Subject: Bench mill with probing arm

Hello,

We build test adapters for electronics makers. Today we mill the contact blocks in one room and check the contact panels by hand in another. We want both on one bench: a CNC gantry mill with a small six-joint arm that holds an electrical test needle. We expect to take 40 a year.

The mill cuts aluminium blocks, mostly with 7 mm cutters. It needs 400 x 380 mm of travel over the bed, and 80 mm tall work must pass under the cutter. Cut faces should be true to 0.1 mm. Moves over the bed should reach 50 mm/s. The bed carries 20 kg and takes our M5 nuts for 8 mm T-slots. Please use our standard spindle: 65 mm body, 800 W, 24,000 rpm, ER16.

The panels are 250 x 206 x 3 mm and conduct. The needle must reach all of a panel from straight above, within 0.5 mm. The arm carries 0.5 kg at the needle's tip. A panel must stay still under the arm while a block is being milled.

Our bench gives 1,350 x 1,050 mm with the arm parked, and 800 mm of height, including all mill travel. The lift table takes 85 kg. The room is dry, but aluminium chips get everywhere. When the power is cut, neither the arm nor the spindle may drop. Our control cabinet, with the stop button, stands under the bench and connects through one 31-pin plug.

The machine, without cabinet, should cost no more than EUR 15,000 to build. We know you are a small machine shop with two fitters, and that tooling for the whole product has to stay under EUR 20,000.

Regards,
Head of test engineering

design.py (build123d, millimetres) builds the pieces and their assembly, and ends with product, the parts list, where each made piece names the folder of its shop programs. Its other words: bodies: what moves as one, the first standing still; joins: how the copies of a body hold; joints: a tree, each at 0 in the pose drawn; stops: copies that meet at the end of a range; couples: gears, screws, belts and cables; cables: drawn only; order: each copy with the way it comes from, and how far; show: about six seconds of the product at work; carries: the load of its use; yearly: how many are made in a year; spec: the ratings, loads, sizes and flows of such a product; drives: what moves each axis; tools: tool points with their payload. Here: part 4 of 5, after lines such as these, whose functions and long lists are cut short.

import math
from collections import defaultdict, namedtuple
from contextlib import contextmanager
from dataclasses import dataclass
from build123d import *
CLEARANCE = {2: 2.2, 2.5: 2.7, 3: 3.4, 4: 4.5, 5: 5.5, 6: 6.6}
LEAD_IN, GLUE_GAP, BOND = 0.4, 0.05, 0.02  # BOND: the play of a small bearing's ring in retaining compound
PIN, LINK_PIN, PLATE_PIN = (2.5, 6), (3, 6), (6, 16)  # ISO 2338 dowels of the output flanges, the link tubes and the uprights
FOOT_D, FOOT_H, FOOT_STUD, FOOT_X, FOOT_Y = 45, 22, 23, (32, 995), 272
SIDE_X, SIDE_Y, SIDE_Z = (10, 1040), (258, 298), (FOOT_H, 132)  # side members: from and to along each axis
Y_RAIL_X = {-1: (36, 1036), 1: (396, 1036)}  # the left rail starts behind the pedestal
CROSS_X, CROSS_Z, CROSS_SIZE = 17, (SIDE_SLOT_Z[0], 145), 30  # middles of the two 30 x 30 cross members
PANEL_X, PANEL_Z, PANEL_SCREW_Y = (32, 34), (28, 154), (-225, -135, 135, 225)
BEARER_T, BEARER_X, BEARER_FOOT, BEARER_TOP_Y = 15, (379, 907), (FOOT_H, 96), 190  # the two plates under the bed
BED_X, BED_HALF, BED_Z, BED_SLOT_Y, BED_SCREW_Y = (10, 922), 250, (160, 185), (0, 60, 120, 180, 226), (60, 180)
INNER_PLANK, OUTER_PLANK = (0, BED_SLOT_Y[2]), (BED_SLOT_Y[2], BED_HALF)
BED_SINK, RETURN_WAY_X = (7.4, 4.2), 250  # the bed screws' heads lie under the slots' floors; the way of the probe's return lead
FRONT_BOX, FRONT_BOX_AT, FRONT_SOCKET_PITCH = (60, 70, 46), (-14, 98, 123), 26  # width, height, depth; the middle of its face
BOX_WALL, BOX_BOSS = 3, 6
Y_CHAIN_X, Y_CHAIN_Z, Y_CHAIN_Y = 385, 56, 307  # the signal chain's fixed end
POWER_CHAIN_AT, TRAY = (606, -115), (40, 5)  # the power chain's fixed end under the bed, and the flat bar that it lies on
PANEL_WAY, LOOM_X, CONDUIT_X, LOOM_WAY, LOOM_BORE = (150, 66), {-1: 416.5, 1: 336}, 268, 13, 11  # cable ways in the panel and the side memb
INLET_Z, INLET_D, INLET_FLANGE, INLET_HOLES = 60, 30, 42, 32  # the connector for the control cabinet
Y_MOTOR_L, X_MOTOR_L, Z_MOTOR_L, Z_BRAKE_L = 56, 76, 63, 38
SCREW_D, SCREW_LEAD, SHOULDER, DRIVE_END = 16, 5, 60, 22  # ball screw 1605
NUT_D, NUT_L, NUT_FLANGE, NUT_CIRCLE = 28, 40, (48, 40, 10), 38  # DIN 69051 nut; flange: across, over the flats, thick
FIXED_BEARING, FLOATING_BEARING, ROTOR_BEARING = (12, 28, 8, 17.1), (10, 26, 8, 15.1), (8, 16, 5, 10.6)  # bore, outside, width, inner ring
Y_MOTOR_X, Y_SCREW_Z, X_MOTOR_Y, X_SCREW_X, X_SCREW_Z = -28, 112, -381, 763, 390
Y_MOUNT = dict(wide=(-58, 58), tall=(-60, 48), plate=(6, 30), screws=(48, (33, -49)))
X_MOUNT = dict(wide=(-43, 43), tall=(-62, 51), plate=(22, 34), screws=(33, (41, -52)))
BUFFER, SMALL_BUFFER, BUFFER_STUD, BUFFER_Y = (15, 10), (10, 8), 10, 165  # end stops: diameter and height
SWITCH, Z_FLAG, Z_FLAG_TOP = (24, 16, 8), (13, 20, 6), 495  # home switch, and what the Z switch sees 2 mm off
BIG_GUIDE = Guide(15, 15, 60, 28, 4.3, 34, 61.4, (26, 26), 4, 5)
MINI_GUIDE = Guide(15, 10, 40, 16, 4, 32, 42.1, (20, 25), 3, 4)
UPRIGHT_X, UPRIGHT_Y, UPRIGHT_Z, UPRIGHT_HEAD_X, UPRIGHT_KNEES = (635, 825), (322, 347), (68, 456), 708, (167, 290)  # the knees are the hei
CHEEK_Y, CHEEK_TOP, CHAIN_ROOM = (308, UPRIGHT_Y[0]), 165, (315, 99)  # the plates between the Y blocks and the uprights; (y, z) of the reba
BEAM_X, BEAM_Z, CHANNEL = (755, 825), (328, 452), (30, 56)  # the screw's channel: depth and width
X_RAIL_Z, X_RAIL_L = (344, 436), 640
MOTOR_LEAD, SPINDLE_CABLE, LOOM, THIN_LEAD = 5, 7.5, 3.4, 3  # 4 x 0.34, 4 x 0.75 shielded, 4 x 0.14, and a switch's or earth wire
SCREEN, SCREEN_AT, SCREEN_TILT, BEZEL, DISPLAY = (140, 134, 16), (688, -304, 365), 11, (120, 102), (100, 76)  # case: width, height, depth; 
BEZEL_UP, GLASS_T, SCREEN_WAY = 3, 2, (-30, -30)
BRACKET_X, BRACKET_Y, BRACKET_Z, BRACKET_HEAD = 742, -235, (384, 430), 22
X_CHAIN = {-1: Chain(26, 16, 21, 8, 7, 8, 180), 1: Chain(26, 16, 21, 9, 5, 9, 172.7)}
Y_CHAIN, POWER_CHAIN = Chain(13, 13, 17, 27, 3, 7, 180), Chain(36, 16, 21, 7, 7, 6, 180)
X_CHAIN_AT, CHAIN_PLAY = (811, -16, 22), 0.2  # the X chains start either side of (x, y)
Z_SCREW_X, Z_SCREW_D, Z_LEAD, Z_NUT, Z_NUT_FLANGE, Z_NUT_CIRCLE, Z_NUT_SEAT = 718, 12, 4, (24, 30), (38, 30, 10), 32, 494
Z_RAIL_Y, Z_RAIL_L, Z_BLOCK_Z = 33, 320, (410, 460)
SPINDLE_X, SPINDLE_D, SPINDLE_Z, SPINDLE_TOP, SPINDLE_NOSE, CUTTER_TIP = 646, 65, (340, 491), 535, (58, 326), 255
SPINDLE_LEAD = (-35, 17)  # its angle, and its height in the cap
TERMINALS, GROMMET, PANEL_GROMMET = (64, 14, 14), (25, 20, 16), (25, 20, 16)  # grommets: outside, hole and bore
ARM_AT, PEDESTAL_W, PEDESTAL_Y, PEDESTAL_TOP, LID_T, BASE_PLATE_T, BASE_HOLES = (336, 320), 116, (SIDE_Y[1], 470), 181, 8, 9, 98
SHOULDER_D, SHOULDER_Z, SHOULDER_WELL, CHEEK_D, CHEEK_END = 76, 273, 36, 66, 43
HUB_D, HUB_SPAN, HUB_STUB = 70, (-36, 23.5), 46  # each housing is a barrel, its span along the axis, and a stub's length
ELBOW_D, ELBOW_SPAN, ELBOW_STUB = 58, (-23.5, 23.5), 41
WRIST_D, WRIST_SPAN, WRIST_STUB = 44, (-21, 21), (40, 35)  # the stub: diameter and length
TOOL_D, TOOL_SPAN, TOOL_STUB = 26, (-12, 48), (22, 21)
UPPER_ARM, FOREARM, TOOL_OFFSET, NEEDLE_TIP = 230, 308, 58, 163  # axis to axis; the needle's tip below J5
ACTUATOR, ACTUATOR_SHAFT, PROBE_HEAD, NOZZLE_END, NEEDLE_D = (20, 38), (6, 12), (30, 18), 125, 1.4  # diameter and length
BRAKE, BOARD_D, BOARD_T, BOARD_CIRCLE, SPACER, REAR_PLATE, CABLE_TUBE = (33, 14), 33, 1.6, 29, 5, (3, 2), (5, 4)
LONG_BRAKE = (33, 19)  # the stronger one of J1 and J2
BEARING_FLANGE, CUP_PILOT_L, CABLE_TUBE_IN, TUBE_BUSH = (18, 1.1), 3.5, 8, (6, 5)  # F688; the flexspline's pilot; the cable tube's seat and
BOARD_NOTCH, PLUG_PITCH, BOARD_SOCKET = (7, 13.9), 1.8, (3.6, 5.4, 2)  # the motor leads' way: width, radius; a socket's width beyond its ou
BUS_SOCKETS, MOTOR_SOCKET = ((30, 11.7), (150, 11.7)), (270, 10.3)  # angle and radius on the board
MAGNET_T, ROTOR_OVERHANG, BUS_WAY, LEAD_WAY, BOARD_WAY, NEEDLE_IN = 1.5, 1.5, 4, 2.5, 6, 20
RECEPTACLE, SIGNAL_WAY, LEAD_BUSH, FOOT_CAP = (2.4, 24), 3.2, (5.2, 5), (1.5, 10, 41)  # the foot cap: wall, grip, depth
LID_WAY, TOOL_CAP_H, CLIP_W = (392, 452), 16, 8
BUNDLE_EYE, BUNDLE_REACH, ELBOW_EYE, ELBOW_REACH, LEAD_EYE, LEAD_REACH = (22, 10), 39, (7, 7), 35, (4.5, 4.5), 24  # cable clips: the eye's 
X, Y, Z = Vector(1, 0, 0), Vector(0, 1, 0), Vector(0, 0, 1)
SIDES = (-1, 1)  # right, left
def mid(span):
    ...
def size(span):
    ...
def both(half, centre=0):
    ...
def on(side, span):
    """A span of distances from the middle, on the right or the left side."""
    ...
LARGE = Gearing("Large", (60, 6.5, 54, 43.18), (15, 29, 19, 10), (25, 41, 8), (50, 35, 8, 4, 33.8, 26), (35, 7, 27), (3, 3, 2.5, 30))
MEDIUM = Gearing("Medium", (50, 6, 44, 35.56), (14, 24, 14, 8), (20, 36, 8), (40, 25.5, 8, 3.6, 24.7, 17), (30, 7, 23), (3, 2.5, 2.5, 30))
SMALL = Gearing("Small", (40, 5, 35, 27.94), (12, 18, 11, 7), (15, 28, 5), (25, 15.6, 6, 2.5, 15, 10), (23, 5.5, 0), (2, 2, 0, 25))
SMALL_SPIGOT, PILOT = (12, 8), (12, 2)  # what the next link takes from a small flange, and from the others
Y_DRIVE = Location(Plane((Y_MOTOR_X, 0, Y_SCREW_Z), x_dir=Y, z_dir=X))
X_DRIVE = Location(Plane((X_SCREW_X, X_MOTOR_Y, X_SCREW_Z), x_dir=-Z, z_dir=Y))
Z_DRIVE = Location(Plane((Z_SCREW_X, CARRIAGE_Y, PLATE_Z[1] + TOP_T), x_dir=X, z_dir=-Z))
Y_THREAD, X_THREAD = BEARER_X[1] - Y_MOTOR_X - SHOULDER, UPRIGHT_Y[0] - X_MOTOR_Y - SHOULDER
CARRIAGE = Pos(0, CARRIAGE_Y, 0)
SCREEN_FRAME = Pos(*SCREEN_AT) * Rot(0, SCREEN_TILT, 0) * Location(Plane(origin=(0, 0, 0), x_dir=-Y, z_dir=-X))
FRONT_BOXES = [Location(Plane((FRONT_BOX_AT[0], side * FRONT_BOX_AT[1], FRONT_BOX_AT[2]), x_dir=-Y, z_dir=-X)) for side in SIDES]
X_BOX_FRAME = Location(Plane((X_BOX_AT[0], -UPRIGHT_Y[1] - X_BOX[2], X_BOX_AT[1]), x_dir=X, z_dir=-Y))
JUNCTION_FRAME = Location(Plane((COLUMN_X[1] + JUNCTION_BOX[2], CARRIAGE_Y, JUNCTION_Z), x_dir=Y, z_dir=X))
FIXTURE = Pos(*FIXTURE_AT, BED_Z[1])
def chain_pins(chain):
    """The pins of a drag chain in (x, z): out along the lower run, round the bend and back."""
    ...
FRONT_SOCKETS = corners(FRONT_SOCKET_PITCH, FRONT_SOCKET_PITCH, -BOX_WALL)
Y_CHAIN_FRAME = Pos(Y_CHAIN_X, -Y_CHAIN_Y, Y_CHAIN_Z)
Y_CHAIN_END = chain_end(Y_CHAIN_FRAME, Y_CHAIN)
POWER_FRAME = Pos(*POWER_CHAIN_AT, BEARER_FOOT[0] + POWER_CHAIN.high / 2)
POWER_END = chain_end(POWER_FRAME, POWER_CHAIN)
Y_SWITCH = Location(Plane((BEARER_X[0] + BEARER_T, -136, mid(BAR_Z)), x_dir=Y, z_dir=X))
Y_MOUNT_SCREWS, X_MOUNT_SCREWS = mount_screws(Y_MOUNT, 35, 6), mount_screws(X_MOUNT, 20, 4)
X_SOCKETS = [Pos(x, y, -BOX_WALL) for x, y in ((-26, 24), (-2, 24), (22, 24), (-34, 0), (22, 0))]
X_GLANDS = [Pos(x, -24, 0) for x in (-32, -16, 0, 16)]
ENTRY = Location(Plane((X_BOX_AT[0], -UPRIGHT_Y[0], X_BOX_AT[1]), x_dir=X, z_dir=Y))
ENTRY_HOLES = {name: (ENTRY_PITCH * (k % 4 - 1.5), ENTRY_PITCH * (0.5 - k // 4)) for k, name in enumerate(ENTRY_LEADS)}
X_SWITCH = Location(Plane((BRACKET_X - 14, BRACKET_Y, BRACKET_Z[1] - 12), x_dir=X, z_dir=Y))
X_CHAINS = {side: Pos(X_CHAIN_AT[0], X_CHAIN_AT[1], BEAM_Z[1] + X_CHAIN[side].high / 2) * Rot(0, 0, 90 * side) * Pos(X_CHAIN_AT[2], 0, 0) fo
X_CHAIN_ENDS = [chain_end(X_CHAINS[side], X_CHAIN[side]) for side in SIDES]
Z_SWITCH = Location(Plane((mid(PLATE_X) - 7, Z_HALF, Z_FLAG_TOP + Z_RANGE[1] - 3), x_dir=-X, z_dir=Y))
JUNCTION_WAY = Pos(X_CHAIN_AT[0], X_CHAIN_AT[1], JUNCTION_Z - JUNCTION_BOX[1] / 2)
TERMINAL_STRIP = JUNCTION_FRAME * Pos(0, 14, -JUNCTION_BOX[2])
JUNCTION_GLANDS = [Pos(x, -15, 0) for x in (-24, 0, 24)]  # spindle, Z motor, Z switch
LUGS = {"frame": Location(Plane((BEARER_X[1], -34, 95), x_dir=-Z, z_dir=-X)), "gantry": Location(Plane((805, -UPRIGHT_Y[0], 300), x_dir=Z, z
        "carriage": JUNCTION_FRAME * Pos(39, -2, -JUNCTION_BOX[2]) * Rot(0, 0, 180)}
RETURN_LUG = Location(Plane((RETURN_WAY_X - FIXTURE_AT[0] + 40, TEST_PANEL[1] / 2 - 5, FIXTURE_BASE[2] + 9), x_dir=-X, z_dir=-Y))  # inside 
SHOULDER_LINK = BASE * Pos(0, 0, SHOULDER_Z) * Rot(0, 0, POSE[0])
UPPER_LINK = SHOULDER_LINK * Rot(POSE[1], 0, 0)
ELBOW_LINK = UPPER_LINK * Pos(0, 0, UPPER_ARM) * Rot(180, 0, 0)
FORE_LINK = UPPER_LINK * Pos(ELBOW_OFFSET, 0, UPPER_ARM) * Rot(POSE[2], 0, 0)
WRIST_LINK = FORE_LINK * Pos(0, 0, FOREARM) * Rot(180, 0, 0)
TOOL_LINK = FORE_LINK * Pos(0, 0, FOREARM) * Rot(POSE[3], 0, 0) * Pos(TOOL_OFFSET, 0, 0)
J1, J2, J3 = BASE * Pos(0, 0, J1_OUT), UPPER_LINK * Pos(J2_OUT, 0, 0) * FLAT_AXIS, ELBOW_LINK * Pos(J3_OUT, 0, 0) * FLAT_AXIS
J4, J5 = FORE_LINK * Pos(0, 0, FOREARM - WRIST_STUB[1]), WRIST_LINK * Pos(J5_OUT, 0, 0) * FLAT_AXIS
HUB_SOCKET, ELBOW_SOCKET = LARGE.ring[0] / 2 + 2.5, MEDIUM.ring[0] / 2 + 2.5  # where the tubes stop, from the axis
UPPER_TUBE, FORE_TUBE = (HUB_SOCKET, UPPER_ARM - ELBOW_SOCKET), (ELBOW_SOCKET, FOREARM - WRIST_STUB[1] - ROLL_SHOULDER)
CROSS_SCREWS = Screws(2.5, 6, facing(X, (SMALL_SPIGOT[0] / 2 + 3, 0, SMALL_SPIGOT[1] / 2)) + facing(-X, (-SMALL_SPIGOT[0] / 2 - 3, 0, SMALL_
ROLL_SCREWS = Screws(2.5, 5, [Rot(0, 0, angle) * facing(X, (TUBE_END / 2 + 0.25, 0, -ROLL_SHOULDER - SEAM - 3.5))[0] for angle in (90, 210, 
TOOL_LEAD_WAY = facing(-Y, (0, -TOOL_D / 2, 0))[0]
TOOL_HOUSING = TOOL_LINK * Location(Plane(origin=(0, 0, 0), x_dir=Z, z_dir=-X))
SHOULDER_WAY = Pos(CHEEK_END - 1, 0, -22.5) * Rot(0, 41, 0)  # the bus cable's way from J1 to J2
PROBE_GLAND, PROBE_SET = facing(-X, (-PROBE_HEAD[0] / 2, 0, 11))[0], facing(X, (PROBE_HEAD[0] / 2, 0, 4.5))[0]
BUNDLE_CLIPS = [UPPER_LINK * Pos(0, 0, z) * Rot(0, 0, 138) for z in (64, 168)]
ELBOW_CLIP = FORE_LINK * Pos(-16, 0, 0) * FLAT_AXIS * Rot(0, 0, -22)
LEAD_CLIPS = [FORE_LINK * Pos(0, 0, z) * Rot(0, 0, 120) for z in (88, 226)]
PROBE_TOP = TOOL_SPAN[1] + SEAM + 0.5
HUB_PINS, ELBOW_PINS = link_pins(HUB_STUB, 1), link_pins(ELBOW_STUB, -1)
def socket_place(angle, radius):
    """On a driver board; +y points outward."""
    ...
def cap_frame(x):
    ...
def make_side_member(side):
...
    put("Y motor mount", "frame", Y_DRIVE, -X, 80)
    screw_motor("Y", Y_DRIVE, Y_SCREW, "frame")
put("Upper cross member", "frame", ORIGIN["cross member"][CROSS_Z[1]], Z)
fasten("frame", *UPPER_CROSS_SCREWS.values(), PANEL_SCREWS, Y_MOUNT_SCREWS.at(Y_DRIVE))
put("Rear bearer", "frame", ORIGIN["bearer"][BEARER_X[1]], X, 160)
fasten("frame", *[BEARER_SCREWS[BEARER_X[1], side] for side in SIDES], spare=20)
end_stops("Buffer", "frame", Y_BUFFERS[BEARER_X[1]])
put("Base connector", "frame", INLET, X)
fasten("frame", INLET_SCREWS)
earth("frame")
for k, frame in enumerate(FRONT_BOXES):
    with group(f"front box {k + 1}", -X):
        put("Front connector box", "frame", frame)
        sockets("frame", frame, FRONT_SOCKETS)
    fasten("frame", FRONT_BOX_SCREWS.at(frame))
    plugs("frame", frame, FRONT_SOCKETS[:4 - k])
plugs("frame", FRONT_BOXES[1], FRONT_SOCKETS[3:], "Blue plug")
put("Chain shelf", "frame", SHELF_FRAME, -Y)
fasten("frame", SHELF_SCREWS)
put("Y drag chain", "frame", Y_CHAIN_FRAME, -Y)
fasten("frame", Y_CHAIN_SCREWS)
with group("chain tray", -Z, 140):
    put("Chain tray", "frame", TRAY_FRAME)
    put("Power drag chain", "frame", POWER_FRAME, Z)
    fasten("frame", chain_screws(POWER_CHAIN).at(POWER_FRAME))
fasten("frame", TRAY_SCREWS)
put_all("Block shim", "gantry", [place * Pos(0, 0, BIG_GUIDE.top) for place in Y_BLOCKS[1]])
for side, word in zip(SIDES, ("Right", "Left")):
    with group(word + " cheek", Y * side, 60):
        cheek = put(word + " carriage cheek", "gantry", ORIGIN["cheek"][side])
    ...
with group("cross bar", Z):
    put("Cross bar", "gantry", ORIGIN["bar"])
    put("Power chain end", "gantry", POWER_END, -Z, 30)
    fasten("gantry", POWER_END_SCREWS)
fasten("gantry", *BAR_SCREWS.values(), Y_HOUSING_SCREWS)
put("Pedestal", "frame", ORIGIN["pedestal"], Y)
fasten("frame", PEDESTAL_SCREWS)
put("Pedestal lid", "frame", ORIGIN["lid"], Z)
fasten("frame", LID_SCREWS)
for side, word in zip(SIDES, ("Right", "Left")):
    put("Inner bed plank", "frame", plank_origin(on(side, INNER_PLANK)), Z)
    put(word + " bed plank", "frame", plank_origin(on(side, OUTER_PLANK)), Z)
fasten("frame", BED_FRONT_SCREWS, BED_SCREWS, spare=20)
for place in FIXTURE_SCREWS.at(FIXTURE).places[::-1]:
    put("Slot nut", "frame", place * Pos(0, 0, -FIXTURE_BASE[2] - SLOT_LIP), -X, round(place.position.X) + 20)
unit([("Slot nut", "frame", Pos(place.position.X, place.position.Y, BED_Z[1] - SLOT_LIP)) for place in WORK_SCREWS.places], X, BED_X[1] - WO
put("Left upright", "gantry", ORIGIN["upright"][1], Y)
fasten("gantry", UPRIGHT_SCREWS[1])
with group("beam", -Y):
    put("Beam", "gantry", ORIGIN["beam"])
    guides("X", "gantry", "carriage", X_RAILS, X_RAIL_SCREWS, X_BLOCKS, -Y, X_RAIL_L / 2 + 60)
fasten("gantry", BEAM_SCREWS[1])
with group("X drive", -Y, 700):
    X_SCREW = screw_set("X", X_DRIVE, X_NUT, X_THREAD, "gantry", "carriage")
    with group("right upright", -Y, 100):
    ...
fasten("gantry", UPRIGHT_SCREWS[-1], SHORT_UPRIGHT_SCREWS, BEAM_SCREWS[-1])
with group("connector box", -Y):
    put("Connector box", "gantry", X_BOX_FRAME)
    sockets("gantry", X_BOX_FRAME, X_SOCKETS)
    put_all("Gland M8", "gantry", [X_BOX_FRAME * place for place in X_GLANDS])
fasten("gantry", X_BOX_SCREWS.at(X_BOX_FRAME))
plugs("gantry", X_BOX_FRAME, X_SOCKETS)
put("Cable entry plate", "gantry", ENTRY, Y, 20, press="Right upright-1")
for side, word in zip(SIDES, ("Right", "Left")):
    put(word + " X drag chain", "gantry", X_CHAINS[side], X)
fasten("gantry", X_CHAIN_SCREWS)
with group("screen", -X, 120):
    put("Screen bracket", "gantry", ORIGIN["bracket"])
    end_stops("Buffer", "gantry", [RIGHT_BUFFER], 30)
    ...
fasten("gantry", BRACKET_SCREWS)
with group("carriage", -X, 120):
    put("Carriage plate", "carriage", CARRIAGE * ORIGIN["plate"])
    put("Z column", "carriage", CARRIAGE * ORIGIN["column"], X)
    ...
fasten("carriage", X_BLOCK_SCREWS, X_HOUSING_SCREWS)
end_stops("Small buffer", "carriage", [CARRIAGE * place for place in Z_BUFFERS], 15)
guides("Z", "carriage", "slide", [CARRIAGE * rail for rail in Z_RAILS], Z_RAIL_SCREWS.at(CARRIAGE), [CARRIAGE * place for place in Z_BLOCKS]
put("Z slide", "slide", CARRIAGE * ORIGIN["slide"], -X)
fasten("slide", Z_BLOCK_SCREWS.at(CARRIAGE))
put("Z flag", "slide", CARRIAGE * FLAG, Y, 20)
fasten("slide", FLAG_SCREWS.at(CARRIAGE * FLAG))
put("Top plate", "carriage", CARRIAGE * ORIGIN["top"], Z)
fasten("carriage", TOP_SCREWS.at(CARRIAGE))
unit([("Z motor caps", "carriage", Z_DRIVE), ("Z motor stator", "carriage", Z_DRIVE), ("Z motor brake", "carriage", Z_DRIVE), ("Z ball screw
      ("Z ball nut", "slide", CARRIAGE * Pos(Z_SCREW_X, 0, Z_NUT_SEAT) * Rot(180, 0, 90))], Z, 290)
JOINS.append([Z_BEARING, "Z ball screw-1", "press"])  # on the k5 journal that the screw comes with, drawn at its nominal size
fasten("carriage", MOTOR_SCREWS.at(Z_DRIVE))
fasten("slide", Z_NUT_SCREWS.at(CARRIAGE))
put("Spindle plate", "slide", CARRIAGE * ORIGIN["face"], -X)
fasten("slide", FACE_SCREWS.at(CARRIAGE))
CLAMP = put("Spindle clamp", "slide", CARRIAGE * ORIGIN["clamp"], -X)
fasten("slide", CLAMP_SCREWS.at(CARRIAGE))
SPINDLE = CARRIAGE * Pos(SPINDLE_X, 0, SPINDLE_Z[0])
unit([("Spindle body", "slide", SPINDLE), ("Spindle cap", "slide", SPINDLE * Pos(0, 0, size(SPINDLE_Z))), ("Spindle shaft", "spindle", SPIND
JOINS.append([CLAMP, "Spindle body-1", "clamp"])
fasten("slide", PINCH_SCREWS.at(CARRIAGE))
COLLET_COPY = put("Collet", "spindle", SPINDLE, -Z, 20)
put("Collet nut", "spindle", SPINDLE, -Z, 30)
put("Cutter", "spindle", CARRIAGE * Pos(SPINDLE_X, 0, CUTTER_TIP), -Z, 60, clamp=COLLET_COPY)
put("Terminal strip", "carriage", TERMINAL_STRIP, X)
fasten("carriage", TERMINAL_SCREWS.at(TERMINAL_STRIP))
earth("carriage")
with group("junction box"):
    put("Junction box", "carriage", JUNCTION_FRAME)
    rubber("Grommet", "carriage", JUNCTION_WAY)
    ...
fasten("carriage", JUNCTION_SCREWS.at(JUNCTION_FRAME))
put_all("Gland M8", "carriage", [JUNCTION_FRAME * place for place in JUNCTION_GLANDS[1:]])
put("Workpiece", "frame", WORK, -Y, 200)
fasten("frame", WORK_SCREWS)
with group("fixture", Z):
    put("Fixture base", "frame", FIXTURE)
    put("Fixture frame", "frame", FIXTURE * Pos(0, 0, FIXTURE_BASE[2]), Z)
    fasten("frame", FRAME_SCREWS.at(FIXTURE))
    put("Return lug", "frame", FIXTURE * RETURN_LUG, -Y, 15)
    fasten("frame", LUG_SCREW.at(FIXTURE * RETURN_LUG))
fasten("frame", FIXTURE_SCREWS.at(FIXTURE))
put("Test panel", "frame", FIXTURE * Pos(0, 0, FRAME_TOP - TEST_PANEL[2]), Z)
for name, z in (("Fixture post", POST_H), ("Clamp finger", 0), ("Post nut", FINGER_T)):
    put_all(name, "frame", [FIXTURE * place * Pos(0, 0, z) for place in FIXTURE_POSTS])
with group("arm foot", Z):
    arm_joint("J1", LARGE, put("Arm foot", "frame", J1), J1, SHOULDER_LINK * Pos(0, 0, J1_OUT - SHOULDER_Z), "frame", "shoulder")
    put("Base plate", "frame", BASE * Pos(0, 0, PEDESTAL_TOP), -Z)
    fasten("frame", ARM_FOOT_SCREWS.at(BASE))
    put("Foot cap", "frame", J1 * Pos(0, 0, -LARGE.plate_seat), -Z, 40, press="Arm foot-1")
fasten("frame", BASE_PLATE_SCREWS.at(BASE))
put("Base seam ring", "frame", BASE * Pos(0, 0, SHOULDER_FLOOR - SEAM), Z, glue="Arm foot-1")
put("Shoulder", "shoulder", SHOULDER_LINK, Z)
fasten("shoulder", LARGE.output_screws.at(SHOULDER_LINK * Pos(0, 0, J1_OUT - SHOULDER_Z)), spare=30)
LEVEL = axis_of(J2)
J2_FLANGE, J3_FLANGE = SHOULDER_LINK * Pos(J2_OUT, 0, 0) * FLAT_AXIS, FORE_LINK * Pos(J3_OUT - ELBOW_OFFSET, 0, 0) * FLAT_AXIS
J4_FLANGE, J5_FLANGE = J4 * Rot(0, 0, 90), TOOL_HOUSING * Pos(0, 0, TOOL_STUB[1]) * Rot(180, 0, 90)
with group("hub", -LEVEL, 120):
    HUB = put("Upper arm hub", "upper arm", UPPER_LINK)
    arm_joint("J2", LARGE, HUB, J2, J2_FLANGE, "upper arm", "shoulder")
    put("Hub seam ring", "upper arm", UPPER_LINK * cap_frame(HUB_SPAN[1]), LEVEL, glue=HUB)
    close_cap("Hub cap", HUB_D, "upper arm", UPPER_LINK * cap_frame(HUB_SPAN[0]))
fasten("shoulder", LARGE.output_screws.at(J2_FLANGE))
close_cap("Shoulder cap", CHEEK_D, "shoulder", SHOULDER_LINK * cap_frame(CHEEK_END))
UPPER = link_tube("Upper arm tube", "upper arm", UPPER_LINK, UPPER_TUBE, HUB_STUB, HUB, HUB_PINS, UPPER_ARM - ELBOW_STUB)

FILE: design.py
with group("elbow", axis_of(UPPER_LINK)):
    ELBOW = put("Elbow housing", "upper arm", ELBOW_LINK, glue=UPPER)
    arm_joint("J3", MEDIUM, ELBOW, J3, J3_FLANGE, "upper arm", "forearm")
    put("Elbow seam ring", "upper arm", ELBOW_LINK * cap_frame(ELBOW_SPAN[1]), LEVEL, glue=ELBOW)
    close_cap("Elbow cap", ELBOW_D, "upper arm", ELBOW_LINK * cap_frame(ELBOW_SPAN[0]))
dowels(LINK_PIN, "upper arm", [ELBOW_LINK * place for place in ELBOW_PINS], ELBOW, sunk=1)
ROOT = put("Forearm root", "forearm", FORE_LINK, LEVEL)
fasten("forearm", MEDIUM.output_screws.at(J3_FLANGE), spare=25)
close_cap("Forearm cap", ELBOW_D, "forearm", FORE_LINK * cap_frame(ELBOW_SPAN[1]))
FORE = link_tube("Forearm tube", "forearm", FORE_LINK, FORE_TUBE, ELBOW_STUB, ROOT, ELBOW_PINS, FORE_TUBE[1], "Wrist collar")
with group("roll joint", axis_of(J4)):
    arm_joint("J4", SMALL, put("Roll housing", "forearm", J4), J4, J4_FLANGE, "forearm", "wrist")
fasten("forearm", ROLL_SCREWS.at(J4))
with group("wrist", axis_of(J4), 40):
    WRIST = put("Wrist housing", "wrist", WRIST_LINK)
    arm_joint("J5", SMALL, WRIST, J5, J5_FLANGE, "wrist", "tool housing")
    put("Wrist seam ring", "wrist", WRIST_LINK * cap_frame(WRIST_SPAN[1]), LEVEL, glue=WRIST)
    close_cap("Wrist cap", WRIST_D, "wrist", WRIST_LINK * cap_frame(WRIST_SPAN[0]))
fasten("wrist", CROSS_SCREWS.at(J4_FLANGE), spare=15)
NEEDLE_WAY, PROBE = axis_of(TOOL_LINK), TOOL_LINK * Pos(0, 0, PROBE_TOP)

with group("tool", LEVEL, 40):
    TOOL = put("Tool housing", "tool housing", TOOL_HOUSING)
    unit([("J6 actuator case", "tool housing", TOOL_LINK * Pos(0, 0, TOOL_SPAN[1])), ("J6 actuator output", "probe", TOOL_LINK * Pos(0, 0, TOOL_SPAN[1]))], NEEDLE_WAY)
    JOINS.append(["J6 actuator case-1", TOOL, "glue"])
    put("Tool seam ring", "tool housing", TOOL_LINK * Pos(0, 0, TOOL_SPAN[1]), NEEDLE_WAY, glue=TOOL)
    TOOL_TOP = TOOL_LINK * Pos(0, 0, TOOL_SPAN[0]) * Rot(180, 0, 0)
    put("Tool cap", "tool housing", TOOL_TOP, -NEEDLE_WAY, glue=TOOL)
    put("Gland M6", "tool housing", TOOL_TOP * Pos(0, 0, TOOL_CAP_H), -NEEDLE_WAY)
    HEAD_COPY = put("Probe head", "probe", PROBE, NEEDLE_WAY)
    put_all("Set screw M3x8", "probe", [PROBE * PROBE_SET * Pos(0, 0, ACTUATOR_SHAFT[0] / 2 - 0.5 + 8 - PROBE_HEAD[0] / 2)])
    put_all("Gland M6", "probe", [PROBE * PROBE_GLAND])
    RECEPTACLE_COPY, _ = unit([(name, "probe", TOOL_LINK * Pos(0, 0, NOZZLE_END)) for name in ("Needle receptacle", "Needle")], NEEDLE_WAY)
    JOINS.append([RECEPTACLE_COPY, HEAD_COPY, "glue"])
    put("Lead bush", "tool housing", TOOL_LINK * TOOL_LEAD_WAY, axis_of(TOOL_LINK * TOOL_LEAD_WAY), 15, press=TOOL)
fasten("tool housing", CROSS_SCREWS.at(J5_FLANGE))
for name, body, tube, clips in (("Bundle clip", "upper arm", UPPER, BUNDLE_CLIPS), ("Elbow clip", "forearm", ROOT, [ELBOW_CLIP]), ("Lead clip", "forearm", FORE, LEAD_CLIPS)):
    for place in clips:
        put(name, body, place, axis_of(place * Rot(0, 90, 0)), 30, glue=tube)


# ======== Electrics. The control cabinet stands apart; its cable plugs into the base connector. Each rail has its breaker there.
# 48 V from the cabinet's three stepper drivers: Y, X and Z motor, 2.8 A a phase on 4 x 0.34 mm2, by way of the front boxes.
#   The Z motor's lead has a fifth core for its brake, which lies between the Z switch's 24 V and this core; the steppers' contactor parts the core from 0 V.
#   The brake's wires are crimped through in the junction box, and a lead of 6 x 0.25 mm2 goes on to the motor.
# 110 V three-phase, 5.2 A from the cabinet's inverter: the spindle, by a shielded 4 x 0.75 mm2 lead that is unbroken up to the junction box.
#   An earth wire of its own joins the lugs of frame, gantry and carriage. All else is extra-low voltage.
#   Motor, spindle and earth leads cross Y in the power chain under the bed. All moving leads are chain cable, rated for a radius of 5 diameters.
# 24 V, 1 A, never switched: screen (RS485) and three normally closed home switches, all but Y's through the signal chain, to the motion board's inputs.
# 42 V, 5 A (7.5 A for 3 s) with CAN: the arm's bus, on 0.5 mm2 cores. J1 to J3 at their ratings and the five brakes take 4.4 A; the planner shares out the rest.
#   It runs through the hollow joints to five driver boards and the J6 actuator, which terminates it. Its wires are drawn in with their contacts
#   crimped on, which then click into the plugs. A chopper in the cabinet burns what the motors return above 46 V, and each board has a suppressor.
#   Each board feeds its motor (2.5 A peak, 1.5 A rms) and its brake, measures three phase currents and the bus, and drops the brake when its bridge faults.
#   It reads two 2-pole magnets: the rotor's gives the angle within a motor turn, and the output's only has to tell which turn of 3.6 degrees it is.
#   Its heat goes through three aluminium spacers and the brake's body into the housing.
# 5 V, 5 mA from the motion board's probe input: the needle's signal and guard run outside, in the bundle. The return comes from the lug
#   in the fixture's frame, which the posts and fingers join to the nickel-plated panel.
# The cabinet's two-channel stop button opens the contactors of the steppers, the inverter and the arm's bus. The last one's back contacts
#   put 2.2 ohms across the bus, so that a sinking arm cannot feed its own brakes (under 7 V), and the springs close them.
# The contactors stay open after a power cut until reset; the inverter guards the spindle against overload. Programs come in at the cabinet's motion board.

CABLES = []
BLACK, LIGHT, AZURE, YELLOW = "black rubber", "#8d9093 plastic", "#1f6fc4 plastic", "green yellow plastic"


def at(body, frame, x=0, y=0, z=0, way=None):
    """A point of a cable, given in a frame; with `way`, its direction in that frame."""
    point = (frame * Pos(x, y, z)).position
    return body, point, way and (frame * Pos(Vector(x, y, z) + way)).position - point


def run(body, *points):
    """Points of a cable in the machine's coordinates, each (x, y, z) or (x, y, z, direction)."""
    return [at(body, Pos(), *point) for point in points]


def passage(body, frame, start, end, x=0, y=0):
    """A straight stretch along a frame's z."""
    return [at(body, frame, x, y, z, Z * math.copysign(1, end - start)) for z in (start, end)]


def cable(d, finish, *points):
    through = []
    for k, (body, point, way) in enumerate(points):
        before, after = point - points[max(k - 1, 0)][1], points[min(k + 1, len(points) - 1)][1] - point
        way = way or sum((step.normalized() for step in (before, after) if step.length), Vector())
        through.append([body, rounded(point), rounded(way.normalized())])
    CABLES.append({"d": d, "finish": finish, "through": through})


def plug_tail(body, frame, place):
    return at(body, frame * place, z=34 + BOX_WALL - 1.4, way=Z)


def through_panel(side, dy, dz):
    return run("frame", *[(x, side * PANEL_WAY[0] + dy, PANEL_WAY[1] + dz, X) for x in (PANEL_X[0] - 8, PANEL_X[1] + 8)])


def through_side(side, x, dz=0):
    return run("frame", *[(x, side * y, Y_CHAIN_Z + dz, Y * side) for y in (SIDE_Y[0] - 6, SIDE_Y[1] - 1)])


def lug_tail(body):
    return at(body, LUGS[body], 13, 0, 2, -X)


def in_box(place):
    """Behind a socket or gland of the gantry's connector box."""
    return at("gantry", X_BOX_FRAME, place.position.X, place.position.Y, -6.5 if place in X_SOCKETS else -4)[:2]


def through_bearer(y, z=Y_CHAIN_Z):
    return run("frame", (BEARER_X[0] - 20, y, z, X), (BEARER_X[0] + BEARER_T + 1, y, z, X))


# the base: trunks from the connector to the front boxes, and the leads that leave their plugs
for side, frame in zip(SIDES, FRONT_BOXES):
    cable(10, BLACK, *run("frame", (BEARER_X[1] + 3, side * 6, INLET_Z, -X), (BEARER_X[1] - 30, side * 6, INLET_Z, -X), (700, side * 70, 52, -X), (BEARER_X[0] - 30, side * 70, 52, -X),
                          (PANEL_X[1] + 10, side * FRONT_BOX_AT[1], Y_SCREW_Z, -X)), at("frame", frame, *FRONT_SOCKETS[0].position + Vector(0, 0, -6.5), way=Z))
cable(3, YELLOW, *run("frame", (BEARER_X[1] + 3, 0, INLET_Z - 9, -X), (BEARER_X[1] - 14, -12, INLET_Z - 6), (BEARER_X[1] - 6, -34, INLET_Z + 8)), lug_tail("frame"))


def in_chain(body, frame, chain, across=0, up=0):
    """Through a drag chain from its fixed to its moving end."""
    pins = chain_pins(chain)
    links = [at(body, frame * Pos((a[0] + b[0]) / 2, across, (a[1] + b[1]) / 2) * Rot(0, -math.degrees(math.atan2(b[1] - a[1], b[0] - a[0])), 0), z=up, way=X) for a, b in zip(pins, pins[1:])]
    return [links[0], *links[chain.lower - 1:chain.lower + chain.bend + 1], links[-1]]


def through_entry(name, sense):
    """Through the entry plate and the upright: into the connector box (-1) or out of it (1)."""
    return passage("gantry", ENTRY, *(-size(UPRIGHT_Y) - 1, 5)[::sense], *ENTRY_HOLES[name])


def into_x_box(name, end):
    x, y = ENTRY_HOLES[name]
    return [at("gantry", ENTRY, x, y + 22, 22, -Y), *through_entry(name, -1), (*in_box(end), -Y)]


def from_x_box(name, start):
    return [(*in_box(start), Y), *through_entry(name, 1)]


def signal_way(u):
    """From inside the right side member through the signal chain, and up between the Y blocks."""
    x = Y_CHAIN_END.position.X
    return [*through_side(-1, LOOM_X[-1], 1.8 * u), *run("frame", (LOOM_X[-1] + 14, -Y_CHAIN_Y, Y_CHAIN_Z + 1.8 * u, X)), *in_chain("frame", Y_CHAIN_FRAME, Y_CHAIN, up=1.8 * u)[1:],
            at("gantry", Y_CHAIN_END, 0, 0, -1.8 * u, -X), *run("gantry", *[(x - 13 - 1.8 * u, 4 - CHEEK_Y[0], z, Z) for z in (106, CHEEK_TOP)])]


def power_way(across, u, v):
    """Through the power chain, back under the cross bar, and over the right side member to the upright."""
    return [at("frame", POWER_FRAME, -20, across, 0, X), *in_chain("frame", POWER_FRAME, POWER_CHAIN, across), at("gantry", POWER_END, -8, across, 0, -X), at("gantry", POWER_END, -34 - across, -26, 0, -Y),
            *run("gantry", (622 + u, -188 + u, 125 + v), (670 + u, -241 + u, 125 + v), (704, -246 + u, 126 + v, X), (728 - v, -252 + u, 146), (738 + u, -282, 152 + v), (748 + 2 * u + v, -304, 200, Z))]


def right_loop(k, u, v):
    _, tail, _ = start = plug_tail("frame", FRONT_BOXES[0], FRONT_SOCKETS[k])
    return [start, *run("frame", (tail.X - 12, tail.Y - 22, tail.Z - 8 - 4 * v), (-38, -168 - 5 * k, 100 + 8 * v), (-8, -166 - 5 * k, 68 + 3 * v)), *through_panel(-1, 3 * u, 3 * v)]


for k, u, name, end in ((1, -1, "screen", X_GLANDS[1]), (2, 1, "switches", X_SOCKETS[1])):
    cable(LOOM, BLACK, *right_loop(k, u, -u), *through_bearer(-205, Y_CHAIN_Z + 1.8 * u), *signal_way(u), *into_x_box(name, end))
for k, u, across, name, end in ((0, -1, -3, "X motor", X_SOCKETS[0]), (3, 1, -10, "Z motor", X_GLANDS[0])):
    cable(MOTOR_LEAD, BLACK, *right_loop(k, u, u), *through_bearer(POWER_CHAIN_AT[1] - 14 + across, 46), *power_way(across, 4, 4 * u), *into_x_box(name, end))
SPINDLE_WAY = [*run("frame", (BEARER_X[1] + 3, 0, INLET_Z + 9, -X), (BEARER_X[1] - 30, 0, INLET_Z + 9, -X), (700, -40, 36), (570, -44, 30, -X), (538, -74, 30, -Y)), *power_way(10.5, -4, -4),
               *run("gantry", (806, -292, 270))]
cable(THIN_LEAD, YELLOW, (*lug_tail("frame")[:2], -Z), *run("frame", (880, -30, 62), (700, -32, 36), (570, -37, 30, -X), (531, -74, 30, -Y)), *power_way(4, -4, 4), *run("gantry", (816, -306, 290), (812, -312, 326)), lug_tail("gantry"))
LEFT_TAILS = [plug_tail("frame", FRONT_BOXES[1], place) for place in FRONT_SOCKETS]
cable(MOTOR_LEAD, BLACK, LEFT_TAILS[2], *run("frame", (-66, 92, 96), (-74, 74, 92)), at("frame", Y_DRIVE * stepper_gland(Y_MOTOR_L), z=14, way=-Z))


def left_loop(k, dy, dz):
    tail = LEFT_TAILS[k][1]
    return [LEFT_TAILS[k], *run("frame", (tail.X - 12, tail.Y + 22, tail.Z - 6), (-38, 166 + 5 * k, 100 + 3 * dz), (-8, 166 + 4 * k, 68 + dz)), *through_panel(1, dy, dz)]


cable(3, BLACK, *left_loop(0, -4, -3), *run("frame", (200, 40, 80), (BEARER_X[0] - 10, -150, 116, X), (BEARER_X[0] + BEARER_T + 2, -150, 116, X)), at("frame", Y_SWITCH, -9, -SWITCH[1] / 2, 4, Y))

# the gantry's connector box: the X motor's lead, and the jumpers that part the Z motor and the switches for service
X_TAILS = [plug_tail("gantry", X_BOX_FRAME, place) for place in X_SOCKETS]
cable(MOTOR_LEAD, AZURE, X_TAILS[0], *run("gantry", (742, -424, 320), (758, -446, 326)), at("gantry", X_DRIVE * stepper_gland(X_MOTOR_L), z=14, way=-Z))
cable(11, BLACK, X_TAILS[4], *run("gantry", (790, -414, 286), (792, -410, 256), (762, -406, 244), (736, -408, 258), (730, -414, 282)), (*X_TAILS[3][:2], Y))
cable(5, BLACK, X_TAILS[1], *run("gantry", (764, -416, 322), (780, -416, 322)), (*X_TAILS[2][:2], Y))
for (start, end), d, finish in (((0, 3), MOTOR_LEAD, BLACK), ((1, 2), LOOM, AZURE)):  # the slack of the Z motor's and the screen's lead
    drop = 8 + 7 * (end - start)
    cable(d, finish, at("gantry", X_BOX_FRAME * X_GLANDS[start], way=Z), at("gantry", X_BOX_FRAME * X_GLANDS[start], z=14, way=Z),
          at("gantry", X_BOX_FRAME, X_GLANDS[0].position.X + 24, X_GLANDS[0].position.Y - drop, 26, X), *passage("gantry", X_BOX_FRAME * X_GLANDS[end], 14, 0))
cable(MOTOR_LEAD, BLACK, (*in_box(X_GLANDS[3]), Y), at("gantry", X_BOX_FRAME, 19, -12, -14), (*in_box(X_SOCKETS[4]), -Y))
cable(LOOM, BLACK, *from_x_box("to screen", X_GLANDS[2]), *run("gantry", (730, -298, 314)), *passage("gantry", SCREEN_FRAME, -12, SCREEN[2] - 7.5, *SCREEN_WAY))
cable(THIN_LEAD, BLACK, *from_x_box("to X switch", X_SOCKETS[2]), *run("gantry", (744, -280, 316), (719, -240, 360), (719, BRACKET_Y + 4, 392, Z)), at("gantry", X_SWITCH, 0, SWITCH[1] / 2, 4, -Y))
X_CHAIN_LEADS = [(-1, -5, THIN_LEAD, YELLOW, [(*lug_tail("gantry")[:2], Z), *run("gantry", (812, -306, 322), (828, -286, 320))]),  # earth
                 (-1, 3.5, SPINDLE_CABLE, BLACK, SPINDLE_WAY),
                 (1, -3.5, MOTOR_LEAD, BLACK, from_x_box("to Z motor", X_SOCKETS[3])),
                 (1, 3.5, THIN_LEAD, BLACK, from_x_box("to Z switch", X_SOCKETS[2]))]
for k, (side, across, d, finish, start) in enumerate(X_CHAIN_LEADS):
    cable(d, finish, *start, *run("gantry", (BEAM_X[1] + 8, -250, 316 - 7 * k), (BEAM_X[1] + 8 + 6 * k, -150, 400), (BEAM_X[1] + 10, X_CHAIN_AT[1] - 6 * side, BEAM_Z[1] + 6 + 2 * k)),
          *in_chain("gantry", X_CHAINS[side], X_CHAIN[side], across), at("carriage", X_CHAIN_ENDS[side > 0], -6, across, 0, -X), *passage("carriage", JUNCTION_WAY, -2, 8, -side * across, 2.5 * side),
          at("carriage", TERMINAL_STRIP, 7.5 - 5 * k, -TERMINALS[1] / 2, 10, Y))
cable(3, YELLOW, at("carriage", TERMINAL_STRIP, 12.5, -TERMINALS[1] / 2, 10, -Y), at("carriage", TERMINAL_STRIP, 17, -16, 5), lug_tail("carriage"))

# from the junction box to the Z motor, the spindle and the Z switch
JUNCTION_OUT = [[at("carriage", TERMINAL_STRIP, 17.5 * k - 17.5, 0, TERMINALS[2], Z), *passage("carriage", JUNCTION_FRAME * place, -5, 14)] for k, place in enumerate(JUNCTION_GLANDS)]
cable(MOTOR_LEAD, BLACK, *JUNCTION_OUT[1], *run("carriage", (868, -24, 604, Z), (850, -24, 665), (800, -20, 702)), at("carriage", Z_DRIVE * stepper_gland(Z_MOTOR_L), z=14, way=-Z))
cable(SPINDLE_CABLE, BLACK, *JUNCTION_OUT[0], *run("carriage", (872, -52, 556), (840, -78, 516), (790, -78, 505)), *run("slide", (720, -78, 500), (698, -72, 508)),
      *[at("slide", SPINDLE * Rot(0, 0, SPINDLE_LEAD[0]), x, 0, size(SPINDLE_Z) + z, way) for x, z, way in ((44, SPINDLE_LEAD[1], -X), (18, SPINDLE_LEAD[1], -X), (0, 0, -Z))])
cable(3, BLACK, *JUNCTION_OUT[2], *run("carriage", (860, 22, 574), (830, 42, 566), (788, 38, 554), (768, 35, 534)), at("carriage", CARRIAGE * Z_SWITCH, -SWITCH[0] / 2, 0, 4, X))

# the arm's bus, from board to board
BUS = 2.6  # four loose wires


def into_tube(name, sense):
    """Through a joint's cable tube: toward the output (1) or toward the board (-1)."""
    drive = ARM_DRIVES[name]
    joint = drive["joint"]
    ends = [(drive["fixed"], -joint.board_at - BOARD_T), (drive["moving"], 4 if joint.flange[2] else SMALL_SPIGOT[1])][::sense]
    return [at(body, drive["frame"], z=z, way=Z * sense) for body, z in ends]


def board_plug(name, k):
    """Where the wires leave a board's plug toward its middle: the bus in (0) or out (1)."""
    drive = ARM_DRIVES[name]
    place = drive["frame"] * Pos(0, 0, -drive["joint"].board_at) * Rot(180, 0, 0) * socket_place(*BUS_SOCKETS[k])
    return at(drive["fixed"], place, 0, -BOARD_SOCKET[1] / 2, BUS / 2 + 0.1, Y * (1 - 2 * k))


def over_board(name, y, way, above=4):
    drive = ARM_DRIVES[name]
    return at(drive["fixed"], drive["frame"], 0, y, -drive["joint"].board_at - BOARD_T - above, way)


def bus_hole(name, body, link, span, well_x, floor, sense):
    """Between a board and the link's tube, past the stator: inward (1) or outward (-1)."""
    radius = bus_radius(ARM_DRIVES[name]["joint"])
    points = [board_plug(name, sense > 0), over_board(name, 12, Y * sense), at(body, link, span[0] - 7, 0, radius - 1, X * sense), at(body, link, span[0] + 1, 0, radius, X * sense), at(body, link, well_x - 3.5, 0, radius, X * sense), at(body, link, well_x + 1, 0, max(floor, radius + 5), Z * sense)]
    return points[::sense]


cable(MOTOR_LEAD, BLACK, *left_loop(1, 4, -3), *run("frame", (LOOM_X[1] - 50, 200, Y_CHAIN_Z)), *through_side(1, LOOM_X[1]), *run("frame", (ARM_AT[0], ARM_AT[1] + 10, 95, Z)), over_board("J1", 10, Z, 9))
cable(BUS, BLACK, over_board("J1", 10, Z, 9), board_plug("J1", 0))
cable(BUS, BLACK, board_plug("J1", 1), *into_tube("J1", 1), *passage("shoulder", SHOULDER_LINK * SHOULDER_WAY, -37, -2), at("shoulder", SHOULDER_LINK, CHEEK_END + 5, 0, -9, Z),
      *into_tube("J2", -1), board_plug("J2", 0))
cable(BUS, BLACK, *bus_hole("J2", "upper arm", UPPER_LINK, HUB_SPAN, -10, HUB_SOCKET, 1), *bus_hole("J3", "upper arm", ELBOW_LINK, ELBOW_SPAN, 0, ELBOW_SOCKET, -1))
cable(BUS, BLACK, board_plug("J3", 1), *into_tube("J3", 1), at("forearm", FORE_LINK, 9, 0, 14, Z), at("forearm", FORE_LINK, 9, 0, ELBOW_STUB, Z), over_board("J4", 0, Z, 16), board_plug("J4", 0))
cable(BUS, BLACK, board_plug("J4", 1), *into_tube("J4", 1), *bus_hole("J5", "wrist", WRIST_LINK, WRIST_SPAN, 0.5, WRIST_STUB[1] - SMALL_SPIGOT[1] - 4, -1)[1:])
cable(BUS, BLACK, board_plug("J5", 1), *into_tube("J5", 1), at("tool housing", TOOL_LINK, 0, 0, TOOL_SPAN[1] - ACTUATOR[1], Z))
for drive in ARM_DRIVES.values():  # phase leads, and the brake's beside them, through the board's notch to the motor plug
    joint, lead, body, frame = drive["joint"], drive["joint"].lead_at.position.Y, drive["fixed"], drive["frame"]
    starts = [passage(body, frame, -joint.stack_at - joint.motor[2] - joint.motor[3], -joint.brake_at - joint.brake[1], x, lead + y) for x, y in ((-0.55, -0.3), (0, 0.6), (0.55, -0.3))]
    starts += [[at(body, frame, x, BOARD_CIRCLE / 2, -joint.brake_at - joint.brake[1], -Z)] for x in (2.4, 3.6)]
    for k, (start, finish) in enumerate(zip(starts, (BLACK, LIGHT, AZURE, BLACK, BLACK)), -2):
        cable(1, finish, *start, at(body, frame, 1.1 * k, BOARD_NOTCH[1] + 1.6, -joint.board_at - BOARD_T / 2, -Z),
              at(body, frame, PLUG_PITCH * k, MOTOR_SOCKET[1] + BOARD_SOCKET[1] / 2, -joint.board_at - BOARD_T - BOARD_SOCKET[2] / 2, -Y))

# the probe's lead: through the conduit beside the foot, in the bundle outside the arm, through the tool and down to the needle
# the bundle hangs in a loop in the pedestal, from which J1 and J2 can draw 260 mm
LOOP_Y, LOOP_Z = 372, (62, 164)
LID_AT = [(ARM_AT[0] + dx, LID_WAY[1] - 14) for dx in (-18, -6, 6)]
CONDUIT_END, SPLICE_AT = (ARM_AT[0] - 14, LID_WAY[0] + 12), -5  # the black and the grey lead are spliced under the tool's cap
cable(4, BLACK, *left_loop(3, 0, 4), *run("frame", (CONDUIT_X - 40, 190, Y_CHAIN_Z + 6)), *through_side(1, CONDUIT_X), *run("frame", (CONDUIT_X, SIDE_Y[1], Y_CHAIN_Z, Y)))
cable(2, BLACK, (*at("frame", FIXTURE * RETURN_LUG, 13, 0, 2)[:2], -X), *run("frame", (RETURN_WAY_X + 8, BED_SLOT_Y[1] + 8, BED_Z[1] + 12), *[(RETURN_WAY_X, BED_SLOT_Y[1], z, -Z) for z in BED_Z[::-1]],
                                                                              (240, 120, 80), (CONDUIT_X - 40, 190, Y_CHAIN_Z + 6)))  # the return
cable(4, BLACK, *run("frame", (*CONDUIT_END, 150, -Z), (CONDUIT_END[0] + 14, 398, 134), (CONDUIT_END[0] + 24, 388, 156), (LID_AT[1][0], LOOP_Y, LOOP_Z[1])))
for k, (d, finish) in enumerate(((6, BLACK), (6, BLACK), (5, LIGHT))):
    across = BUNDLE_REACH + 6.6 - 6.6 * k
    x, y = LID_AT[k]
    loop = run("frame", (LID_AT[1][0], LOOP_Y, LOOP_Z[1], -Z), (x, LOOP_Y, LOOP_Z[0], -Z), (x, mid((LOOP_Y, y)), LOOP_Z[0] - (y - LOOP_Y) / 2, Y), (x, y, LOOP_Z[0], Z))
    start = [*loop, *run("frame", (x, y, PEDESTAL_TOP, Z), (x, 474 - 9 * k, 226, Z)), at("upper arm", UPPER_LINK, -24, 92 - 9 * k, 8 - 3 * k),
             *[at("upper arm", clip, across, 0, z, Z) for clip in BUNDLE_CLIPS for z in both(CLIP_W / 2)]]
    over = [at("upper arm", UPPER_LINK, -18 + 3 * k, 52 - 7 * k, UPPER_ARM + 4), at("upper arm", UPPER_LINK, -2 + 2 * k, 32 - 5 * k, UPPER_ARM + 38 - 4 * k)]
    cable(d, finish, *start, *over, at("forearm", ELBOW_CLIP, ELBOW_REACH + 1 - k, 0, -CLIP_W / 2 - 1, Z))
cable(3.5, BLACK, *passage("forearm", ELBOW_CLIP, -CLIP_W / 2 - 1, CLIP_W / 2 + 1, ELBOW_REACH), at("forearm", FORE_LINK, -4, 34, 14), at("forearm", FORE_LINK, -9, 26, 48), *[at("forearm", clip, LEAD_REACH, 0, z, Z) for clip in LEAD_CLIPS for z in both(CLIP_W / 2)],
      at("forearm", FORE_LINK, -6, 28, FOREARM - 40), at("wrist", WRIST_LINK, 12, -27, 6), at("tool housing", TOOL_LINK, -22, -20, -20), at("tool housing", TOOL_LINK, -7, -28, -5),
      *passage("tool housing", TOOL_LINK * TOOL_LEAD_WAY, 4, -6), at("tool housing", TOOL_TOP, z=SPLICE_AT, way=Z))
cable(3, LIGHT, *passage("tool housing", TOOL_TOP, SPLICE_AT, TOOL_CAP_H + 14), *[at("tool housing", TOOL_LINK, x, 0, z) for x, z in ((-20, -73), (-59, -89), (-97, -69), (-115, -18))],
      at("probe", TOOL_LINK, -90, 0, 38), *passage("probe", PROBE * PROBE_GLAND, 14, -8))
cable(1, LIGHT, at("probe", PROBE * PROBE_GLAND, z=-8, way=-Z), *passage("probe", PROBE, PROBE_HEAD[1] - 2, NOZZLE_END - PROBE_TOP - RECEPTACLE[1]))
cable(14, BLACK, *run("frame", (*CONDUIT_END, 150, Z), (*CONDUIT_END, PEDESTAL_TOP, Z), (300, 412, 214), (274, 424, 214), (266, 426, 180), (CONDUIT_X, 404, 132), (CONDUIT_X, 345, 70),
                      (CONDUIT_X, SIDE_Y[1], Y_CHAIN_Z, -Y)))

SHOW = [
    {"move": {"J2": -18, "J3": -16, "J5": 34, "Z": 30}, "seconds": 0.7},
    {"move": {"J1": -22, "J4": 35, "J6": 90, "X": 60, "Y": -130}, "seconds": 1.3},
    {"move": {"J2": 0, "J3": 0, "J4": 0, "J5": 0, "X": 100, "Y": -30}, "seconds": 0.9},
    {"move": {"J2": -5, "J5": 5, "X": 90, "Z": -5, "spindle": 1440}, "seconds": 0.6},
    {"move": {"J1": -10, "J6": -90, "X": -100, "spindle": 5760}, "seconds": 1.3, "steady": True},
    {"move": {"J2": 0, "J5": 0, "X": -100, "Y": 20, "spindle": 7200}, "seconds": 0.5, "steady": True},
    {"move": {"J6": 0, "X": 0, "Y": 0, "Z": 20, "spindle": 8640}, "seconds": 0.8},
]

def placed(name, piece):
    return [place * piece for place in PLACES[name]]


if __name__ == "__main__":
    assembly = Compound(children=[
        *placed("Right side member", make_side_member(-1)),  # Right side member
        *placed("Loom bush", make_loom_bush()),  # Loom bush
        *placed("Right Y rail", make_rail(BIG_GUIDE, size(Y_RAIL_X[-1]))),  # Right Y rail
        *placed("Right Y block", make_guide_block(BIG_GUIDE)),  # Right Y block
        *placed("Foot", make_buffer(FOOT_D, FOOT_H, 8, FOOT_STUD, 0.95)),  # Foot
        *placed("Corner post", make_corner_post()),  # Corner post
        *placed("Front bearer", make_bearer(BEARER_X[0])),  # Front bearer
        *placed("Lower cross member", make_cross_member(CROSS_Z[0])),  # Lower cross member
        *placed("Left side member", make_side_member(1)),  # Left side member
        *placed("Left Y rail", make_rail(BIG_GUIDE, size(Y_RAIL_X[1]))),  # Left Y rail
        *placed("Left Y block", make_guide_block(BIG_GUIDE)),  # Left Y block
        *placed("Buffer bolt", make_stop_bolt(*BUFFER)),  # Buffer bolt
        *placed("Buffer", make_stop_pad(*BUFFER)),  # Buffer
        *placed("Home switch", make_switch()),  # Home switch
        *placed("Mount foot", make_mount_foot()),  # Mount foot
        *placed("Front panel", make_front_panel()),  # Front panel
        *placed("Panel grommet", make_grommet(PANEL_GROMMET, size(PANEL_X))),  # Panel grommet
        *placed("Y ball screw", make_ball_screw(Y_THREAD)),  # Y ball screw
        *placed("Y ball nut", make_ball_nut(SCREW_D, (NUT_D, NUT_L), NUT_FLANGE, NUT_CIRCLE, 5.5)),  # Y ball nut
        *placed("Nut housing", make_nut_housing()),  # Nut housing
        *placed("Bearing cover", make_bearing_cover()),  # Bearing cover
        *placed("Screw seal", make_screw_seal()),  # Screw seal
        *placed("Fixed bearing outer ring", make_outer_ring(FIXED_BEARING)),  # Fixed bearing outer ring
        *placed("Fixed bearing inner ring", make_inner_ring(FIXED_BEARING)),  # Fixed bearing inner ring
        *placed("Lock nut", make_lock_nut()),  # Lock nut
        *placed("Y motor mount", make_motor_mount(Y_MOUNT, Y_MOUNT_SCREWS)),  # Y motor mount
        *placed("Coupling", make_coupling()),  # Coupling
        *placed("Y motor caps", make_stepper_caps(Y_MOTOR_L)),  # Y motor caps
        *placed("Y motor stator", make_stepper_stator(Y_MOTOR_L)),  # Y motor stator
        *placed("Y motor shaft", make_stepper_shaft()),  # Y motor shaft
        *placed("Upper cross member", make_cross_member(CROSS_Z[1])),  # Upper cross member
        *placed("Rear bearer", make_bearer(BEARER_X[1])),  # Rear bearer
        *placed("Base connector", make_base_connector()),  # Base connector
        *placed("Earth lug", make_earth_lug()),  # Earth lug
        *placed("Floating bearing outer ring", make_outer_ring(FLOATING_BEARING)),  # Floating bearing outer ring
        *placed("Floating bearing inner ring", make_inner_ring(FLOATING_BEARING)),  # Floating bearing inner ring
        *placed("Circlip", make_circlip()),  # Circlip
        *placed("Front connector box", make_front_box()),  # Front connector box
        *placed("Socket", make_socket()),  # Socket
        *placed("Socket nut", make_nut(12, 14, 2)),  # Socket nut
        *placed("Plug", make_plug()),  # Plug
        *placed("Blue plug", make_plug()),  # Blue plug
        *placed("Y drag chain", make_y_chain()),  # Y drag chain
        *placed("Y chain end", make_y_chain_end()),  # Y chain end
        *placed("Chain shelf", make_chain_shelf()),  # Chain shelf
        *placed("Chain tray", make_chain_tray()),  # Chain tray
        *placed("Power drag chain", make_chain(POWER_CHAIN)),  # Power drag chain
        *placed("Power chain end", make_power_chain_end()),  # Power chain end
        *placed("Block shim", make_block_shim()),  # Block shim
        *placed("Right carriage cheek", make_carriage_cheek(-1)),  # Right carriage cheek
        *placed("Left carriage cheek", make_carriage_cheek(1)),  # Left carriage cheek
        *placed("Cross bar", make_cross_bar()),  # Cross bar
        *placed("Pedestal", make_pedestal()),  # Pedestal
        *placed("Pedestal lid", make_pedestal_lid()),  # Pedestal lid
        *placed("Inner bed plank", make_bed_plank(INNER_PLANK)),  # Inner bed plank
        *placed("Right bed plank", make_bed_plank(on(-1, OUTER_PLANK))),  # Right bed plank
        *placed("Left bed plank", make_bed_plank(OUTER_PLANK)),  # Left bed plank
        *placed("Slot nut", make_slot_nut()),  # Slot nut
        *placed("Left upright", make_upright(1)),  # Left upright
        *placed("Beam", make_beam()),  # Beam
        *placed("X rail", make_rail(MINI_GUIDE, X_RAIL_L)),  # X rail
        *placed("X block", make_guide_block(MINI_GUIDE)),  # X block
        *placed("X ball screw", make_ball_screw(X_THREAD)),  # X ball screw
        *placed("X ball nut", make_ball_nut(SCREW_D, (NUT_D, NUT_L), NUT_FLANGE, NUT_CIRCLE, 5.5)),  # X ball nut
        *placed("Right upright", make_upright(-1)),  # Right upright
        *placed("X motor mount", make_motor_mount(X_MOUNT, X_MOUNT_SCREWS)),  # X motor mount
        *placed("X motor caps", make_stepper_caps(X_MOTOR_L)),  # X motor caps
        *placed("X motor stator", make_stepper_stator(X_MOTOR_L)),  # X motor stator
        *placed("X motor shaft", make_stepper_shaft()),  # X motor shaft
        *placed("Connector box", make_connector_box()),  # Connector box
        *placed("Gland M8", make_gland(8)),  # Gland M8
        *placed("Right X drag chain", make_chain(X_CHAIN[-1])),  # Right X drag chain
        *placed("Left X drag chain", make_chain(X_CHAIN[1])),  # Left X drag chain
        *placed("X chain end", make_x_chain_end()),  # X chain end
        *placed("Cable entry plate", make_entry_plate()),  # Cable entry plate
        *placed("Screen bracket", make_screen_bracket()),  # Screen bracket
        *placed("Screen case", make_screen_case()),  # Screen case
        *placed("Screen module", make_screen_module()),  # Screen module
        *placed("Display", make_display()),  # Display
        *placed("Carriage plate", make_carriage_plate()),  # Carriage plate
        *placed("Z column", make_column()),  # Z column
        *placed("Z end block", make_end_block()),  # Z end block
        *placed("Rotor bearing outer ring", make_outer_ring(ROTOR_BEARING)),  # Rotor bearing outer ring
        *placed("Rotor bearing inner ring", make_inner_ring(ROTOR_BEARING)),  # Rotor bearing inner ring
        *placed("Z home switch", make_switch()),  # Z home switch
        *placed("Small buffer bolt", make_stop_bolt(*SMALL_BUFFER)),  # Small buffer bolt
        *placed("Small buffer", make_stop_pad(*SMALL_BUFFER)),  # Small buffer
        *placed("Z rail", make_rail(MINI_GUIDE, Z_RAIL_L)),  # Z rail
        *placed("Z block", make_guide_block(MINI_GUIDE)),  # Z block
        *placed("Z slide", make_slide()),  # Z slide
        *placed("Z flag", make_z_flag()),  # Z flag
        *placed("Top plate", make_top_plate()),  # Top plate
        *placed("Z motor caps", make_stepper_caps(Z_MOTOR_L, Z_SCREW_D)),  # Z motor caps
        *placed("Z motor stator", make_stepper_stator(Z_MOTOR_L)),  # Z motor stator
        *placed("Z motor brake", make_motor_brake()),  # Z motor brake
        *placed("Z ball screw", make_z_screw()),  # Z ball screw
        *placed("Z ball nut", make_ball_nut(Z_SCREW_D, Z_NUT, Z_NUT_FLANGE, Z_NUT_CIRCLE, 4.5)),  # Z ball nut
        *placed("Spindle plate", make_spindle_plate()),  # Spindle plate
        *placed("Spindle clamp", make_spindle_clamp()),  # Spindle clamp
        *placed("Spindle body", make_spindle_body()),  # Spindle body
        *placed("Spindle cap", make_spindle_cap()),  # Spindle cap
        *placed("Spindle shaft", make_spindle_shaft()),  # Spindle shaft
        *placed("Collet", make_collet()),  # Collet
        *placed("Collet nut", make_collet_nut()),  # Collet nut
        *placed("Cutter", make_cutter()),  # Cutter
        *placed("Terminal strip", make_terminal_strip()),  # Terminal strip
        *placed("Junction box", make_junction_box()),  # Junction box
        *placed("Grommet", make_grommet(GROMMET, BOX_WALL)),  # Grommet
        *placed("Gland M16", make_gland(16, 7)),  # Gland M16
        *placed("Gland nut", make_nut(16, 19, 2.8)),  # Gland nut
        *placed("Workpiece", make_workpiece()),  # Workpiece
        *placed("Fixture base", make_fixture_base()),  # Fixture base
        *placed("Fixture frame", make_fixture_frame()),  # Fixture frame
        *placed("Return lug", make_earth_lug()),  # Return lug
        *placed("Test panel", make_test_panel()),  # Test panel
        *placed("Fixture post", make_stud(6, 35)),  # Fixture post
        *placed("Clamp finger", make_clamp_finger()),  # Clamp finger
        *placed("Post nut", make_nut(6, 10, 5.2)),  # Post nut
        *placed("Arm foot", make_arm_foot()),  # Arm foot
        *placed("Front bearing outer ring", make_flanged_ring()),  # Front bearing outer ring
        *placed("Front bearing inner ring", make_inner_ring(ROTOR_BEARING)),  # Front bearing inner ring
        *placed("Tube bush", make_ring(TUBE_BUSH[0] + BOND, CABLE_TUBE[0] + 0.05, (0, TUBE_BUSH[1]))),  # Tube bush
        *placed("Large rotor shaft", make_rotor_shaft(LARGE)),  # Large rotor shaft
        *placed("Large stator", make_stator(LARGE)),  # Large stator
        *placed("Large windings", make_windings(LARGE)),  # Large windings
        *placed("Large rotor", make_rotor(LARGE)),  # Large rotor
        *placed("Large rear plate", make_rear_plate(LARGE)),  # Large rear plate
        *placed("Brake body", make_brake_body()),  # Brake body
        *placed("Brake disc", make_brake_disc()),  # Brake disc
        *placed("Long brake body", make_brake_body(LONG_BRAKE)),  # Long brake body
        *placed("Long brake disc", make_brake_disc(LONG_BRAKE)),  # Long brake disc
        *placed("Rotor magnet", make_ring(24, ROTOR_BEARING[0] + GLUE_GAP, (0, MAGNET_T))),  # Rotor magnet
        *placed("Large wave generator", make_wave_generator(LARGE)),  # Large wave generator
        *placed("Large circular spline", make_circular_spline(LARGE)),  # Large circular spline
        *placed("Large output flange", make_output_flange(LARGE)),  # Large output flange
        *placed("Large O-ring", make_o_ring(LARGE)),  # Large O-ring
        *placed("Large retainer", make_retainer(LARGE)),  # Large retainer
        *placed("Large roller outer ring", make_roller_ring(LARGE, inner=False)),  # Large roller outer ring
        *placed("Large roller inner ring", make_roller_ring(LARGE, inner=True)),  # Large roller inner ring
        *placed("Large gear case", make_gear_case(LARGE)),  # Large gear case
        *placed("Large flexspline", make_flexspline(LARGE)),  # Large flexspline
        *placed("Large cable tube", make_cable_tube(LARGE)),  # Large cable tube
        *placed("Output magnet", make_ring(10, CABLE_TUBE[0] + GLUE_GAP, (0, MAGNET_T))),  # Output magnet
        *placed("Board spacer", make_ring(4, CLEARANCE[2], (0, SPACER))),  # Board spacer
        *placed("Driver board", make_driver_board()),  # Driver board
        *placed("Bus socket", make_board_socket(4, -1)),  # Bus socket
        *placed("Bus plug", make_board_plug(4, -1)),  # Bus plug
        *placed("Motor socket", make_board_socket(5, 1)),  # Motor socket
